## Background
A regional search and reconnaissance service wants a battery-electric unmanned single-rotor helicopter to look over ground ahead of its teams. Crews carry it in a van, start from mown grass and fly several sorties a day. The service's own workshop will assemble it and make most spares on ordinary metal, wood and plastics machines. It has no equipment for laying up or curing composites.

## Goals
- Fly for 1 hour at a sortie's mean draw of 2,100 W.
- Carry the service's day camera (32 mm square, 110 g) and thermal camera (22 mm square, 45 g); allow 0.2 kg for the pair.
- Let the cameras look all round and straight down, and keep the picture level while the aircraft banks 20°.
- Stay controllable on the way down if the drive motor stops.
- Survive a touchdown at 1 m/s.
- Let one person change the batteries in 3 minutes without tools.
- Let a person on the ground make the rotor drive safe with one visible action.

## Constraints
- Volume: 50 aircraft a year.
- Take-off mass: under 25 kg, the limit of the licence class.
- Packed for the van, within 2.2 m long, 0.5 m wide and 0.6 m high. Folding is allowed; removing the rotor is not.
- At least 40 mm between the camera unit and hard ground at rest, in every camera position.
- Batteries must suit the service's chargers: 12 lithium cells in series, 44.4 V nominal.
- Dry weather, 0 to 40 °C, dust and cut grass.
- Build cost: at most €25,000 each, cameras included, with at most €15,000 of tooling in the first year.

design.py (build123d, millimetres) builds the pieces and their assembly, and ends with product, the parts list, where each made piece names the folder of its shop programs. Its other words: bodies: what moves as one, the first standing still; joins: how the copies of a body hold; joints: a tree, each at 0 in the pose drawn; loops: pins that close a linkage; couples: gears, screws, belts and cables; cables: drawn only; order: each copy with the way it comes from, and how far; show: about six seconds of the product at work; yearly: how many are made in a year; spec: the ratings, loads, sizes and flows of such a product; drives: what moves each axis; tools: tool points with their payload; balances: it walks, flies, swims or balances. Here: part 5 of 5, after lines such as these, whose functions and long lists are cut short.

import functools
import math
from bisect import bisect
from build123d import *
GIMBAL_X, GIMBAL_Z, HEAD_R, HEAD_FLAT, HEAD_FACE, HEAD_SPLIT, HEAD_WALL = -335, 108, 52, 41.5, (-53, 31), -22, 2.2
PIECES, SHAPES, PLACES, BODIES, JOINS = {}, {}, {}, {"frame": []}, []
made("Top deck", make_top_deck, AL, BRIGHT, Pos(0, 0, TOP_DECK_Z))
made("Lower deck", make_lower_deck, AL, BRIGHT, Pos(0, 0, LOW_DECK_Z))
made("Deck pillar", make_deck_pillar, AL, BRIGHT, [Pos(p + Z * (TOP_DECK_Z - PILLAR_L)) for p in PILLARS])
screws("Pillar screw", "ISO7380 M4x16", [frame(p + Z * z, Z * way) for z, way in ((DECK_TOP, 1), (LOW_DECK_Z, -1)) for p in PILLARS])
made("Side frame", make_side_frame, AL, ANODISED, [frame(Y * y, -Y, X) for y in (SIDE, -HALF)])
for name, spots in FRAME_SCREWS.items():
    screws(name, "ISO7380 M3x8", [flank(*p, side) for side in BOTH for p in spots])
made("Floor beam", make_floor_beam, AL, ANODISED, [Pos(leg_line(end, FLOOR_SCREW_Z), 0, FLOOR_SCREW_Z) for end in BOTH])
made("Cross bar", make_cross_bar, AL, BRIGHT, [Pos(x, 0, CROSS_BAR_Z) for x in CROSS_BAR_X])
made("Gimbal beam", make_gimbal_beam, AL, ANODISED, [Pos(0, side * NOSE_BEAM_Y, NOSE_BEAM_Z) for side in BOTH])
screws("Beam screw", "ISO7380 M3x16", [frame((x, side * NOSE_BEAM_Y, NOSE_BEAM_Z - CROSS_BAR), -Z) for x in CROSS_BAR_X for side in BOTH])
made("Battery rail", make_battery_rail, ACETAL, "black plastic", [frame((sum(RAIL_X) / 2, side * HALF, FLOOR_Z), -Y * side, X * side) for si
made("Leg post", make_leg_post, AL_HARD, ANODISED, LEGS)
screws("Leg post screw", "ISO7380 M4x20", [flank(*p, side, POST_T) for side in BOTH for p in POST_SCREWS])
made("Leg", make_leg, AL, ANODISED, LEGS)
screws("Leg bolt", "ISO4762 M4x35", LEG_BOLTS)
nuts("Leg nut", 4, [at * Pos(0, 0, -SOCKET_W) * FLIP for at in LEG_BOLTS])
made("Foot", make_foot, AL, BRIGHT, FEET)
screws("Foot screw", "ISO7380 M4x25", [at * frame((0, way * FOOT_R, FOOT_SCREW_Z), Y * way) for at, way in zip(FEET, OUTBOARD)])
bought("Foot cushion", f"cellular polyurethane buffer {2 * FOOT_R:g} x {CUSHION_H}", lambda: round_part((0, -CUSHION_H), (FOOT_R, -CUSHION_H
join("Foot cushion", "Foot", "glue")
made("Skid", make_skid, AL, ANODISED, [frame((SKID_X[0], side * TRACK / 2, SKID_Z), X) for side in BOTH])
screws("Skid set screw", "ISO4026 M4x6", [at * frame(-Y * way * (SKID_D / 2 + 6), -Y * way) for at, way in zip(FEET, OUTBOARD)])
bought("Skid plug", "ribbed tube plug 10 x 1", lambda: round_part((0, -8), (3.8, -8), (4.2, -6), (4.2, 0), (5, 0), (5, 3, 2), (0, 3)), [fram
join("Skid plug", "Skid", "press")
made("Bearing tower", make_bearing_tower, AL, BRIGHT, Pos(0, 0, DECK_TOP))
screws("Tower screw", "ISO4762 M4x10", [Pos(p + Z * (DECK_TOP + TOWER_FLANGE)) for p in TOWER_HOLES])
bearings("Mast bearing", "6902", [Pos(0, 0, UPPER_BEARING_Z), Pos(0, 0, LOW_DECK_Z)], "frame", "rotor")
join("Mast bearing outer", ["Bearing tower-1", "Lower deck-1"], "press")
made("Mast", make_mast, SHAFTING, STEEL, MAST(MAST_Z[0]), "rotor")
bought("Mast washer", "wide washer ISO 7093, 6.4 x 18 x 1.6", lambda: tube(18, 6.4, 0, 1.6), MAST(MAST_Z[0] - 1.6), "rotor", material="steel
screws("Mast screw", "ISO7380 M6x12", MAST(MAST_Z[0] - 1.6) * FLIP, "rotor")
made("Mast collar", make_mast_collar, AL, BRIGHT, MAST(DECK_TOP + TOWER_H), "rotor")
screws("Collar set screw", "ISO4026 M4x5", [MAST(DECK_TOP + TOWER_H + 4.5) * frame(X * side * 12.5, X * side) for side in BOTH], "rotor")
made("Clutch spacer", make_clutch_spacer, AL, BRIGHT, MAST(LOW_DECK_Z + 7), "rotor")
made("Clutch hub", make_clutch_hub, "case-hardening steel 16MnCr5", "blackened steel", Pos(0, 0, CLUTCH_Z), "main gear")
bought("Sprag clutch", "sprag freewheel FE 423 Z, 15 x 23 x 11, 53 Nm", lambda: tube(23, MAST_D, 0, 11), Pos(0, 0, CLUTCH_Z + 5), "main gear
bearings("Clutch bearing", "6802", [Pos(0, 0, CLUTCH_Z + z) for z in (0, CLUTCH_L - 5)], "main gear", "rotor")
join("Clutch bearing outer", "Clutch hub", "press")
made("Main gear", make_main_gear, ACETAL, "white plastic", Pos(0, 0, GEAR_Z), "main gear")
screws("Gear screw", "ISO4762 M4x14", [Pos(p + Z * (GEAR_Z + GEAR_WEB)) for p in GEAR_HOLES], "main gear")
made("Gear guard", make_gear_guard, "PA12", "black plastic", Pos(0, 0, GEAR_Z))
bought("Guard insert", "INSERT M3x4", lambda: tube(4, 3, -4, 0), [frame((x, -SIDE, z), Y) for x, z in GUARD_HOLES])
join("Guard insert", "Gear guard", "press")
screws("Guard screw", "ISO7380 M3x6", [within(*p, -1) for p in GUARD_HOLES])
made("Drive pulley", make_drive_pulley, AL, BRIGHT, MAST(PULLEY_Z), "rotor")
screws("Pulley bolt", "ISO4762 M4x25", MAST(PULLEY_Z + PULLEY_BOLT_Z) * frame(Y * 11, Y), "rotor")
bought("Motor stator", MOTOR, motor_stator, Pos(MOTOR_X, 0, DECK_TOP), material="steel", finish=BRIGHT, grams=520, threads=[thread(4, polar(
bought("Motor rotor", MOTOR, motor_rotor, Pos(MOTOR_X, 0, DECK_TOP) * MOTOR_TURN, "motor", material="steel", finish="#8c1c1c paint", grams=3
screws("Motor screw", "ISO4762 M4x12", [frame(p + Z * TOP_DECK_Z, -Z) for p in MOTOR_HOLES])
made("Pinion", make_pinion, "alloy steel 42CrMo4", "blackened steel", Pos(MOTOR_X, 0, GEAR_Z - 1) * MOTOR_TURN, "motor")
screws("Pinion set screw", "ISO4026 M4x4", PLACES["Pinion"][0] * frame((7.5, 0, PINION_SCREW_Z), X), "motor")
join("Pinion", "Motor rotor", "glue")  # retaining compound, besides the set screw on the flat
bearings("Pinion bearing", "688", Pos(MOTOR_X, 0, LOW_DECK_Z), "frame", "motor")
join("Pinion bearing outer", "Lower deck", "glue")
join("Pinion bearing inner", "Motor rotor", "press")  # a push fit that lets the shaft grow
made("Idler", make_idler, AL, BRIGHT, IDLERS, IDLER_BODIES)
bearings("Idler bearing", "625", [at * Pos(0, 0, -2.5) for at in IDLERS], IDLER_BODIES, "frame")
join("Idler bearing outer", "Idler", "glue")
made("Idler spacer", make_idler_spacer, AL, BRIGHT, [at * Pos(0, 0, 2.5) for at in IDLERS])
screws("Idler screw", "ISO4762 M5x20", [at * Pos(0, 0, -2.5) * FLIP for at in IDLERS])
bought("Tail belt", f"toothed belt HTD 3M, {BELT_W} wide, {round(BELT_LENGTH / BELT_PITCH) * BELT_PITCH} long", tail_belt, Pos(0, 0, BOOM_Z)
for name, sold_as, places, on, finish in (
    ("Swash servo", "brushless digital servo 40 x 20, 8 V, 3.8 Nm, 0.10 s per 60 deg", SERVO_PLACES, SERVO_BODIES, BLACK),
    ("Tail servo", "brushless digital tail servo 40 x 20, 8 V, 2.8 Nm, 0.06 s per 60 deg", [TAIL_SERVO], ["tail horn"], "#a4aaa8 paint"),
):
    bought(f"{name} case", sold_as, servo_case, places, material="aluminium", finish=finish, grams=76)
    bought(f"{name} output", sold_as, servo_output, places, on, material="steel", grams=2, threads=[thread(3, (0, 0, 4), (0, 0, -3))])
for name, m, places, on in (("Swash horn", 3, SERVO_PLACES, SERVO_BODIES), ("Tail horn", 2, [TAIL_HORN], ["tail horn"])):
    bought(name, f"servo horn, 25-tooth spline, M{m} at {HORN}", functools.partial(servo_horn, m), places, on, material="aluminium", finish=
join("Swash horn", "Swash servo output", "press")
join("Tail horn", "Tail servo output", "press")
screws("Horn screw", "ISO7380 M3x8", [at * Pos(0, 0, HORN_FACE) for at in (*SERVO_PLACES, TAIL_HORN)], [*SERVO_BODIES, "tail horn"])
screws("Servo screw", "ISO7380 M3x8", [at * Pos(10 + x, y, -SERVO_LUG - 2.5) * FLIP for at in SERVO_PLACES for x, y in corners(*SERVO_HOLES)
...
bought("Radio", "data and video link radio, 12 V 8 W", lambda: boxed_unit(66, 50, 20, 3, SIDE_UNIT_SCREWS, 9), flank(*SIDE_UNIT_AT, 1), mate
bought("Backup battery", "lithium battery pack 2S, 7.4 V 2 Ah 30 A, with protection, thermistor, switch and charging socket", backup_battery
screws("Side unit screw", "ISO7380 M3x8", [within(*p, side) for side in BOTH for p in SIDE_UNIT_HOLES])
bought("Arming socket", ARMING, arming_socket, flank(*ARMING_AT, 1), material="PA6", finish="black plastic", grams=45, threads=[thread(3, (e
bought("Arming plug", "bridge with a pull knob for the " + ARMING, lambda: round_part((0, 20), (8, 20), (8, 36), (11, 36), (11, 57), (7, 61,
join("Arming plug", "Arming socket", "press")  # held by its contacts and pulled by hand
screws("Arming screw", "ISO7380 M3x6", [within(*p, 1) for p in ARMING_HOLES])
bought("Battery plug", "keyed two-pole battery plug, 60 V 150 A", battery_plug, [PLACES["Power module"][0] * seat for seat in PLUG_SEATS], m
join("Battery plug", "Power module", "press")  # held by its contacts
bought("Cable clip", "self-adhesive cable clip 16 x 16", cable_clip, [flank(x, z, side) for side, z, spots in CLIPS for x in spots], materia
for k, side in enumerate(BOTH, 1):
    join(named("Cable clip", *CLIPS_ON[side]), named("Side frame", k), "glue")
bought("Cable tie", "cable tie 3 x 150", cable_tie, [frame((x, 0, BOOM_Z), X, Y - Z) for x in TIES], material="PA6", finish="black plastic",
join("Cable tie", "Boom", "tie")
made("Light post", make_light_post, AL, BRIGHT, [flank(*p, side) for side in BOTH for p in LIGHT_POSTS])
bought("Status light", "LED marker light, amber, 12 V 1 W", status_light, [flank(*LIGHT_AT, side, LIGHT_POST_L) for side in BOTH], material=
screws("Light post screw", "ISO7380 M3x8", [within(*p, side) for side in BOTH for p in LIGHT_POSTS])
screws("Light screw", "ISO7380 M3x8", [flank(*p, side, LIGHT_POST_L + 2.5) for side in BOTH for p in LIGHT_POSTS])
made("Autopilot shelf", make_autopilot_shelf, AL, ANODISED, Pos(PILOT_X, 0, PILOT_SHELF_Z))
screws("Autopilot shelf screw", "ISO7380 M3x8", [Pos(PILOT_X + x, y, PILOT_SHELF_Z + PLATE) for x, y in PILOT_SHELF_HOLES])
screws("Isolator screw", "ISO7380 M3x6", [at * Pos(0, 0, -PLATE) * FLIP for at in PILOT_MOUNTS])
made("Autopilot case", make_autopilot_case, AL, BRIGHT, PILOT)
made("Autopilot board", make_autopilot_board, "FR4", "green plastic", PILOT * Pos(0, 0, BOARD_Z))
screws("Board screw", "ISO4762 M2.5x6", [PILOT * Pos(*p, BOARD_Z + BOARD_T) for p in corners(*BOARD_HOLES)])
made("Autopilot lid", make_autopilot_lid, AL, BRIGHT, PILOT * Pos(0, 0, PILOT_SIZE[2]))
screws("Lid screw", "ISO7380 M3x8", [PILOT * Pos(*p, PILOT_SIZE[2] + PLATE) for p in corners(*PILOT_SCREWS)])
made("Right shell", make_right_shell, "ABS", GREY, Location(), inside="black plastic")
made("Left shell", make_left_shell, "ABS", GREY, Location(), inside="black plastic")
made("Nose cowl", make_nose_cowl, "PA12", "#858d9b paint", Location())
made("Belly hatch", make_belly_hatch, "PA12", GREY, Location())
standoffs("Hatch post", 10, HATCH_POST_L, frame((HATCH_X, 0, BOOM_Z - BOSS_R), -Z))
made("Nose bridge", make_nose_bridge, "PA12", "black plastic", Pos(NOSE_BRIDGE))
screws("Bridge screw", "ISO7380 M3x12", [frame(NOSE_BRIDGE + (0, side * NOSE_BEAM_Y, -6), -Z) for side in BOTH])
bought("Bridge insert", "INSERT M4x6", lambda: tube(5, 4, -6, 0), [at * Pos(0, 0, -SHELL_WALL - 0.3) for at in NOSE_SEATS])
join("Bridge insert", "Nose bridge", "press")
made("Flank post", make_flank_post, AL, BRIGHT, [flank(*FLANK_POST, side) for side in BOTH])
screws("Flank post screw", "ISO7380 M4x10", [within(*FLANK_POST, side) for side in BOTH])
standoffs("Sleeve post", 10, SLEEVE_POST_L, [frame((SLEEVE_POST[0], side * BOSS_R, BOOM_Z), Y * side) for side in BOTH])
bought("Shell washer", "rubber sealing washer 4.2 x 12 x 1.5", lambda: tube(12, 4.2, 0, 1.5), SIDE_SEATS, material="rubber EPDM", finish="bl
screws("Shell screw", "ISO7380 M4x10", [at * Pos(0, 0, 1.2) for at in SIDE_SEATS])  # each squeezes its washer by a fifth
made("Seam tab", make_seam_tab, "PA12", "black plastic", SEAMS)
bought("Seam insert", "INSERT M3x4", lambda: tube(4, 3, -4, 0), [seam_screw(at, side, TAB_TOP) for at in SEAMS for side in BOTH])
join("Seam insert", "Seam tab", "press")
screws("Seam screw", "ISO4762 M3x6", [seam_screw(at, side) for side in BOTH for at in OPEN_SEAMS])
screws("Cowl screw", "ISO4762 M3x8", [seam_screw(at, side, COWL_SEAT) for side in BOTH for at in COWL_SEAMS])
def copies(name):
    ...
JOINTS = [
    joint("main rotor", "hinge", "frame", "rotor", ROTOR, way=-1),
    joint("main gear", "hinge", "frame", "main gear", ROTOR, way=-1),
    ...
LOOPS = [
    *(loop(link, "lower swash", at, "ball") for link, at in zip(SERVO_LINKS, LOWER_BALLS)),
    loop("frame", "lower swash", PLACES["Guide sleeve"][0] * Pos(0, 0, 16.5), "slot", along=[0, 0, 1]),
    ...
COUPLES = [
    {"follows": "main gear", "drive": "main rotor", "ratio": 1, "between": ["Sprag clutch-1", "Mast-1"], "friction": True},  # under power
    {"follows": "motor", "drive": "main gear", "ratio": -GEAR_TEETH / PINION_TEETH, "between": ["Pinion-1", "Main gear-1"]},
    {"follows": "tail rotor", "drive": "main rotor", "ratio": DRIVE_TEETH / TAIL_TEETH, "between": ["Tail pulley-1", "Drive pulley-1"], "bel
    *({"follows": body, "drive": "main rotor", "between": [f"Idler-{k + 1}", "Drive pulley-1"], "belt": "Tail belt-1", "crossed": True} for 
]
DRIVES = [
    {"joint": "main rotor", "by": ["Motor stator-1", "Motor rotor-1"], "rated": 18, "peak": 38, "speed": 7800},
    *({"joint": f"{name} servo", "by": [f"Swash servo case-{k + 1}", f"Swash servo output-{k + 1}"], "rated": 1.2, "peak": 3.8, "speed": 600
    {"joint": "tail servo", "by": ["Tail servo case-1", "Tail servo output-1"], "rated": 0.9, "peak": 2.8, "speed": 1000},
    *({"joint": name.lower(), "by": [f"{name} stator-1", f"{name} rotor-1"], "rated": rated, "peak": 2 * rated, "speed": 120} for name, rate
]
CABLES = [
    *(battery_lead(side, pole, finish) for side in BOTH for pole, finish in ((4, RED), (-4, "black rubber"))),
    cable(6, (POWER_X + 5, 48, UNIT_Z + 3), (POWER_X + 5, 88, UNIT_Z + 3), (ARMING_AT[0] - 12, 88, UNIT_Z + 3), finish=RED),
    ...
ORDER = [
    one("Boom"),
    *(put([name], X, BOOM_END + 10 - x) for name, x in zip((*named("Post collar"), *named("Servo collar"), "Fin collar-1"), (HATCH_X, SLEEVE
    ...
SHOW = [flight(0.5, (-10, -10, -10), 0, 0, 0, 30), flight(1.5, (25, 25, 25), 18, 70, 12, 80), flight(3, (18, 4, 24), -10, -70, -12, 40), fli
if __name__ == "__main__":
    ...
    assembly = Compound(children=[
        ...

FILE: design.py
        *copies("Saddle screw"),  # Saddle screw
        *copies("Cross bar screw"),  # Cross bar screw
        *copies("Rail screw"),  # Rail screw
        *copies("Floor beam"),  # Floor beam
        *copies("Cross bar"),  # Cross bar
        *copies("Gimbal beam"),  # Gimbal beam
        *copies("Beam screw"),  # Beam screw
        *copies("Battery rail"),  # Battery rail
        *copies("Leg post"),  # Leg post
        *copies("Leg post screw"),  # Leg post screw
        *copies("Leg"),  # Leg
        *copies("Leg bolt"),  # Leg bolt
        *copies("Leg nut"),  # Leg nut
        *copies("Foot"),  # Foot
        *copies("Foot screw"),  # Foot screw
        *copies("Foot cushion"),  # Foot cushion
        *copies("Skid"),  # Skid
        *copies("Skid set screw"),  # Skid set screw
        *copies("Skid plug"),  # Skid plug
        *copies("Bearing tower"),  # Bearing tower
        *copies("Tower screw"),  # Tower screw
        *copies("Mast bearing outer"),  # Mast bearing outer
        *copies("Mast bearing inner"),  # Mast bearing inner
        *copies("Mast"),  # Mast
        *copies("Mast washer"),  # Mast washer
        *copies("Mast screw"),  # Mast screw
        *copies("Mast collar"),  # Mast collar
        *copies("Collar set screw"),  # Collar set screw
        *copies("Clutch spacer"),  # Clutch spacer
        *copies("Clutch hub"),  # Clutch hub
        *copies("Sprag clutch"),  # Sprag clutch
        *copies("Clutch bearing outer"),  # Clutch bearing outer
        *copies("Clutch bearing inner"),  # Clutch bearing inner
        *copies("Main gear"),  # Main gear
        *copies("Gear screw"),  # Gear screw
        *copies("Gear guard"),  # Gear guard
        *copies("Guard insert"),  # Guard insert
        *copies("Guard screw"),  # Guard screw
        *copies("Drive pulley"),  # Drive pulley
        *copies("Pulley bolt"),  # Pulley bolt
        *copies("Motor stator"),  # Motor stator
        *copies("Motor rotor"),  # Motor rotor
        *copies("Motor screw"),  # Motor screw
        *copies("Pinion"),  # Pinion
        *copies("Pinion set screw"),  # Pinion set screw
        *copies("Pinion bearing outer"),  # Pinion bearing outer
        *copies("Pinion bearing inner"),  # Pinion bearing inner
        *copies("Idler"),  # Idler
        *copies("Idler bearing outer"),  # Idler bearing outer
        *copies("Idler bearing inner"),  # Idler bearing inner
        *copies("Idler spacer"),  # Idler spacer
        *copies("Idler screw"),  # Idler screw
        *copies("Tail belt"),  # Tail belt
        *copies("Swash servo case"),  # Swash servo case
        *copies("Swash servo output"),  # Swash servo output
        *copies("Tail servo case"),  # Tail servo case
        *copies("Tail servo output"),  # Tail servo output
        *copies("Swash horn"),  # Swash horn
        *copies("Tail horn"),  # Tail horn
        *copies("Horn screw"),  # Horn screw
        *copies("Servo screw"),  # Servo screw
        *copies("Servo bracket"),  # Servo bracket
        *copies("Bracket screw"),  # Bracket screw
        *copies("Swash guide"),  # Swash guide
        *copies("Guide screw"),  # Guide screw
        *copies("Swash ball"),  # Swash ball
        *copies("Swash ball race"),  # Swash ball race
        *copies("Lower swash ring"),  # Lower swash ring
        *copies("Upper swash ring"),  # Upper swash ring
        *copies("Swash bearing outer"),  # Swash bearing outer
        *copies("Swash bearing inner"),  # Swash bearing inner
        *copies("Rod end eye"),  # Rod end eye
        *copies("Rod end ball"),  # Rod end ball
        *copies("Rod end nut"),  # Rod end nut
        *copies("Servo rod"),  # Servo rod
        *copies("Pitch rod"),  # Pitch rod
        *copies("Horn ball screw"),  # Horn ball screw
        *copies("Ball screw"),  # Ball screw
        *copies("Guide sleeve"),  # Guide sleeve
        *copies("Guide pin"),  # Guide pin
        *copies("Scissor arm"),  # Scissor arm
        *copies("Scissor link"),  # Scissor link
        *copies("Scissor pin"),  # Scissor pin
        *copies("Scissor stud"),  # Scissor stud
        *copies("Rotor hub"),  # Rotor hub
        *copies("Hub bolt"),  # Hub bolt
        *copies("Hub nut"),  # Hub nut
        *copies("Head damper"),  # Head damper
        *copies("Spindle"),  # Spindle
        *copies("Grip shim"),  # Grip shim
        *copies("Blade grip"),  # Blade grip
        *copies("Root bearing outer"),  # Root bearing outer
        *copies("Root bearing inner"),  # Root bearing inner
        *copies("Grip bearing"),  # Grip bearing
        *copies("Grip thrust loose race"),  # Grip thrust loose race
        *copies("Grip thrust tight race"),  # Grip thrust tight race
        *copies("Spindle washer"),  # Spindle washer
        *copies("Spindle screw"),  # Spindle screw
        *copies("Grip sleeve"),  # Grip sleeve
        *copies("Pitch arm"),  # Pitch arm
        *copies("Arm screw"),  # Arm screw
        *copies("Main blade"),  # Main blade
        *copies("Blade afterbody"),  # Blade afterbody
        *copies("Root bush"),  # Root bush
        *copies("Blade bolt"),  # Blade bolt
        *copies("Blade washer"),  # Blade washer
        *copies("Blade nut"),  # Blade nut
        *copies("Boom saddle"),  # Boom saddle
        *copies("Boom cap"),  # Boom cap
        *copies("Cap screw"),  # Cap screw
        *copies("Boom pin"),  # Boom pin
        *copies("Boom"),  # Boom
        *copies("Servo collar"),  # Servo collar
        *copies("Fin collar"),  # Fin collar
        *copies("Post collar"),  # Post collar
        *copies("Collar screw"),  # Collar screw
        *copies("Fin"),  # Fin
        *copies("Fin screw"),  # Fin screw
        *copies("Servo tray"),  # Servo tray
        *copies("Tray screw"),  # Tray screw
        *copies("Tail servo screw"),  # Tail servo screw
        *copies("Tail case"),  # Tail case
        *copies("Case clamp screw"),  # Case clamp screw
        *copies("Case lock screw"),  # Case lock screw
        *copies("Tail bearing outer"),  # Tail bearing outer
        *copies("Tail bearing inner"),  # Tail bearing inner
        *copies("Tail shaft"),  # Tail shaft
        *copies("Tail pulley"),  # Tail pulley
        *copies("Pulley set screw"),  # Pulley set screw
        *copies("Tail hub"),  # Tail hub
        *copies("Tail hub pin"),  # Tail hub pin
        *copies("Tail damper"),  # Tail damper
        *copies("Tail spindle"),  # Tail spindle
        *copies("Tail hub shim"),  # Tail hub shim
        *copies("Tail grip"),  # Tail grip
        *copies("Tail root bearing outer"),  # Tail root bearing outer
        *copies("Tail root bearing inner"),  # Tail root bearing inner
        *copies("Tail grip bearing outer"),  # Tail grip bearing outer
        *copies("Tail grip bearing inner"),  # Tail grip bearing inner
        *copies("Tail thrust loose race"),  # Tail thrust loose race
        *copies("Tail thrust tight race"),  # Tail thrust tight race
        *copies("Tail spindle washer"),  # Tail spindle washer
        *copies("Tail spindle screw"),  # Tail spindle screw
        *copies("Tail grip sleeve"),  # Tail grip sleeve
        *copies("Tail blade"),  # Tail blade
        *copies("Tail root bush"),  # Tail root bush
        *copies("Tail blade bolt"),  # Tail blade bolt
        *copies("Tail blade washer"),  # Tail blade washer
        *copies("Tail blade nut"),  # Tail blade nut
        *copies("Slider sleeve"),  # Slider sleeve
        *copies("Pitch yoke"),  # Pitch yoke
        *copies("Pitch ring"),  # Pitch ring
        *copies("Slider bearing outer"),  # Slider bearing outer
        *copies("Slider bearing inner"),  # Slider bearing inner
        *copies("Ring ball cup"),  # Ring ball cup
        *copies("Ring ball"),  # Ring ball
        *copies("Tail link"),  # Tail link
        *copies("Link screw"),  # Link screw
        *copies("Bell crank"),  # Bell crank
        *copies("Crank screw"),  # Crank screw
        *copies("Crank fork"),  # Crank fork
        *copies("Fork pin"),  # Fork pin
        *copies("Fork screw"),  # Fork screw
        *copies("Tail rod end eye"),  # Tail rod end eye
        *copies("Tail rod end ball"),  # Tail rod end ball
        *copies("Tail rod end nut"),  # Tail rod end nut
        *copies("Tail rod"),  # Tail rod
        *copies("Tail ball screw"),  # Tail ball screw
        *copies("Puck post"),  # Puck post
        *copies("GNSS puck"),  # GNSS puck
        *copies("Puck boot"),  # Puck boot
        *copies("Antenna socket"),  # Antenna socket
        *copies("Antenna filter"),  # Antenna filter
        *copies("Rod antenna"),  # Rod antenna
        *copies("Lead coupler"),  # Lead coupler
        *copies("Coupler tie"),  # Coupler tie
        *copies("Helix post"),  # Helix post
        *copies("Helix antenna"),  # Helix antenna
        *copies("Isolator"),  # Isolator
        *copies("Gimbal screw"),  # Gimbal screw
        *copies("Gimbal base"),  # Gimbal base
        *copies("Pan stator"),  # Pan stator
        *copies("Pan rotor"),  # Pan rotor
        *copies("Pan stator screw"),  # Pan stator screw
        *copies("Pan rotor screw"),  # Pan rotor screw
        *copies("Roll stator"),  # Roll stator
        *copies("Roll rotor"),  # Roll rotor
        *copies("Roll stator screw"),  # Roll stator screw
        *copies("Roll rotor screw"),  # Roll rotor screw
        *copies("Tilt stator"),  # Tilt stator
        *copies("Tilt rotor"),  # Tilt rotor
        *copies("Tilt stator screw"),  # Tilt stator screw
        *copies("Tilt rotor screw"),  # Tilt rotor screw
        *copies("Slip ring case"),  # Slip ring case
        *copies("Slip ring rotor"),  # Slip ring rotor
        *copies("Slip ring screw"),  # Slip ring screw
        *copies("Pan arm"),  # Pan arm
        *copies("Pod cap"),  # Pod cap
        *copies("Pod screw"),  # Pod screw
        *copies("Gimbal controller"),  # Gimbal controller
        *copies("Controller screw"),  # Controller screw
        *copies("Gimbal yoke"),  # Gimbal yoke
        *copies("Tilt axle"),  # Tilt axle
        *copies("Axle screw"),  # Axle screw
        *copies("Tilt bearing outer"),  # Tilt bearing outer
        *copies("Tilt bearing inner"),  # Tilt bearing inner
        *copies("Camera housing"),  # Camera housing
        *copies("Camera face"),  # Camera face
        *copies("Face screw"),  # Face screw
        *copies("Camera plate"),  # Camera plate
        *copies("Camera plate screw"),  # Camera plate screw
        *copies("Camera screw"),  # Camera screw
        *copies("Day camera"),  # Day camera
        *copies("Day window"),  # Day window
        *copies("Thermal camera"),  # Thermal camera
        *copies("Thermal window"),  # Thermal window
        *copies("Camera gyro"),  # Camera gyro
        *copies("Battery tray"),  # Battery tray
        *copies("Battery"),  # Battery
        *copies("Battery screw"),  # Battery screw
        *copies("Battery handle"),  # Battery handle
        *copies("Handle insert"),  # Handle insert
        *copies("Handle screw"),  # Handle screw
        *copies("Dock plate"),  # Dock plate
        *copies("Dock screw"),  # Dock screw
        *copies("Dock connector"),  # Dock connector
        *copies("Connector screw"),  # Connector screw
        *copies("Tray latch"),  # Tray latch
        *copies("Power shelf"),  # Power shelf
        *copies("Shelf screw"),  # Shelf screw
        *copies("Motor controller"),  # Motor controller
        *copies("Power module"),  # Power module
        *copies("Unit screw"),  # Unit screw
        *copies("Fan duct"),  # Fan duct
        *copies("Duct screw"),  # Duct screw
        *copies("Duct insert"),  # Duct insert
        *copies("Cooling fan"),  # Cooling fan
        *copies("Fan screw"),  # Fan screw
        *copies("Radio"),  # Radio
        *copies("Backup battery"),  # Backup battery
        *copies("Side unit screw"),  # Side unit screw
        *copies("Arming socket"),  # Arming socket
        *copies("Arming plug"),  # Arming plug
        *copies("Arming screw"),  # Arming screw
        *copies("Battery plug"),  # Battery plug
        *copies("Cable clip"),  # Cable clip
        *copies("Cable tie"),  # Cable tie

        *copies("Light post"),  # Light post
        *copies("Status light"),  # Status light
        *copies("Light post screw"),  # Light post screw
        *copies("Light screw"),  # Light screw
        *copies("Autopilot shelf"),  # Autopilot shelf
        *copies("Autopilot shelf screw"),  # Autopilot shelf screw
        *copies("Isolator screw"),  # Isolator screw
        *copies("Autopilot case"),  # Autopilot case
        *copies("Autopilot board"),  # Autopilot board
        *copies("Board screw"),  # Board screw
        *copies("Autopilot lid"),  # Autopilot lid
        *copies("Lid screw"),  # Lid screw
        *copies("Right shell"),  # Right shell
        *copies("Left shell"),  # Left shell
        *copies("Nose cowl"),  # Nose cowl
        *copies("Belly hatch"),  # Belly hatch
        *copies("Hatch post"),  # Hatch post
        *copies("Hatch screw"),  # Hatch screw
        *copies("Nose bridge"),  # Nose bridge
        *copies("Bridge screw"),  # Bridge screw
        *copies("Bridge insert"),  # Bridge insert
        *copies("Flank post"),  # Flank post
        *copies("Flank post screw"),  # Flank post screw
        *copies("Sleeve post"),  # Sleeve post
        *copies("Shell washer"),  # Shell washer
        *copies("Shell screw"),  # Shell screw
        *copies("Seam tab"),  # Seam tab
        *copies("Seam insert"),  # Seam insert
        *copies("Seam screw"),  # Seam screw
        *copies("Cowl screw"),  # Cowl screw
    ])

product = {
    "name": "Electric reconnaissance helicopter",
    "yearly": 50,
    "pieces": PIECES,
    "bodies": BODIES,
    "joins": JOINS,
    "joints": JOINTS,
    "loops": LOOPS,
    "couples": COUPLES,
    "drives": DRIVES,
    "tools": [{"on": "Camera housing-1", "at": [GIMBAL_X, 0, GIMBAL_Z], "payload_kg": 0.2}],
    "balances": True,
    "cables": CABLES,
    "order": ORDER,
    "show": SHOW,
    # The mass is an estimate; the take-off limit is 25 kg. The power is a sortie's mean: 1.8 kW in cruise, 2.6 kW in the hover
    "spec": {"grams": 22000, "volts": 44.4, "watts": 2100, "run_hours": 1, "loads": [{"joint": "main rotor", "newton_metres": DRIVES[0]["rated"]}]},
}
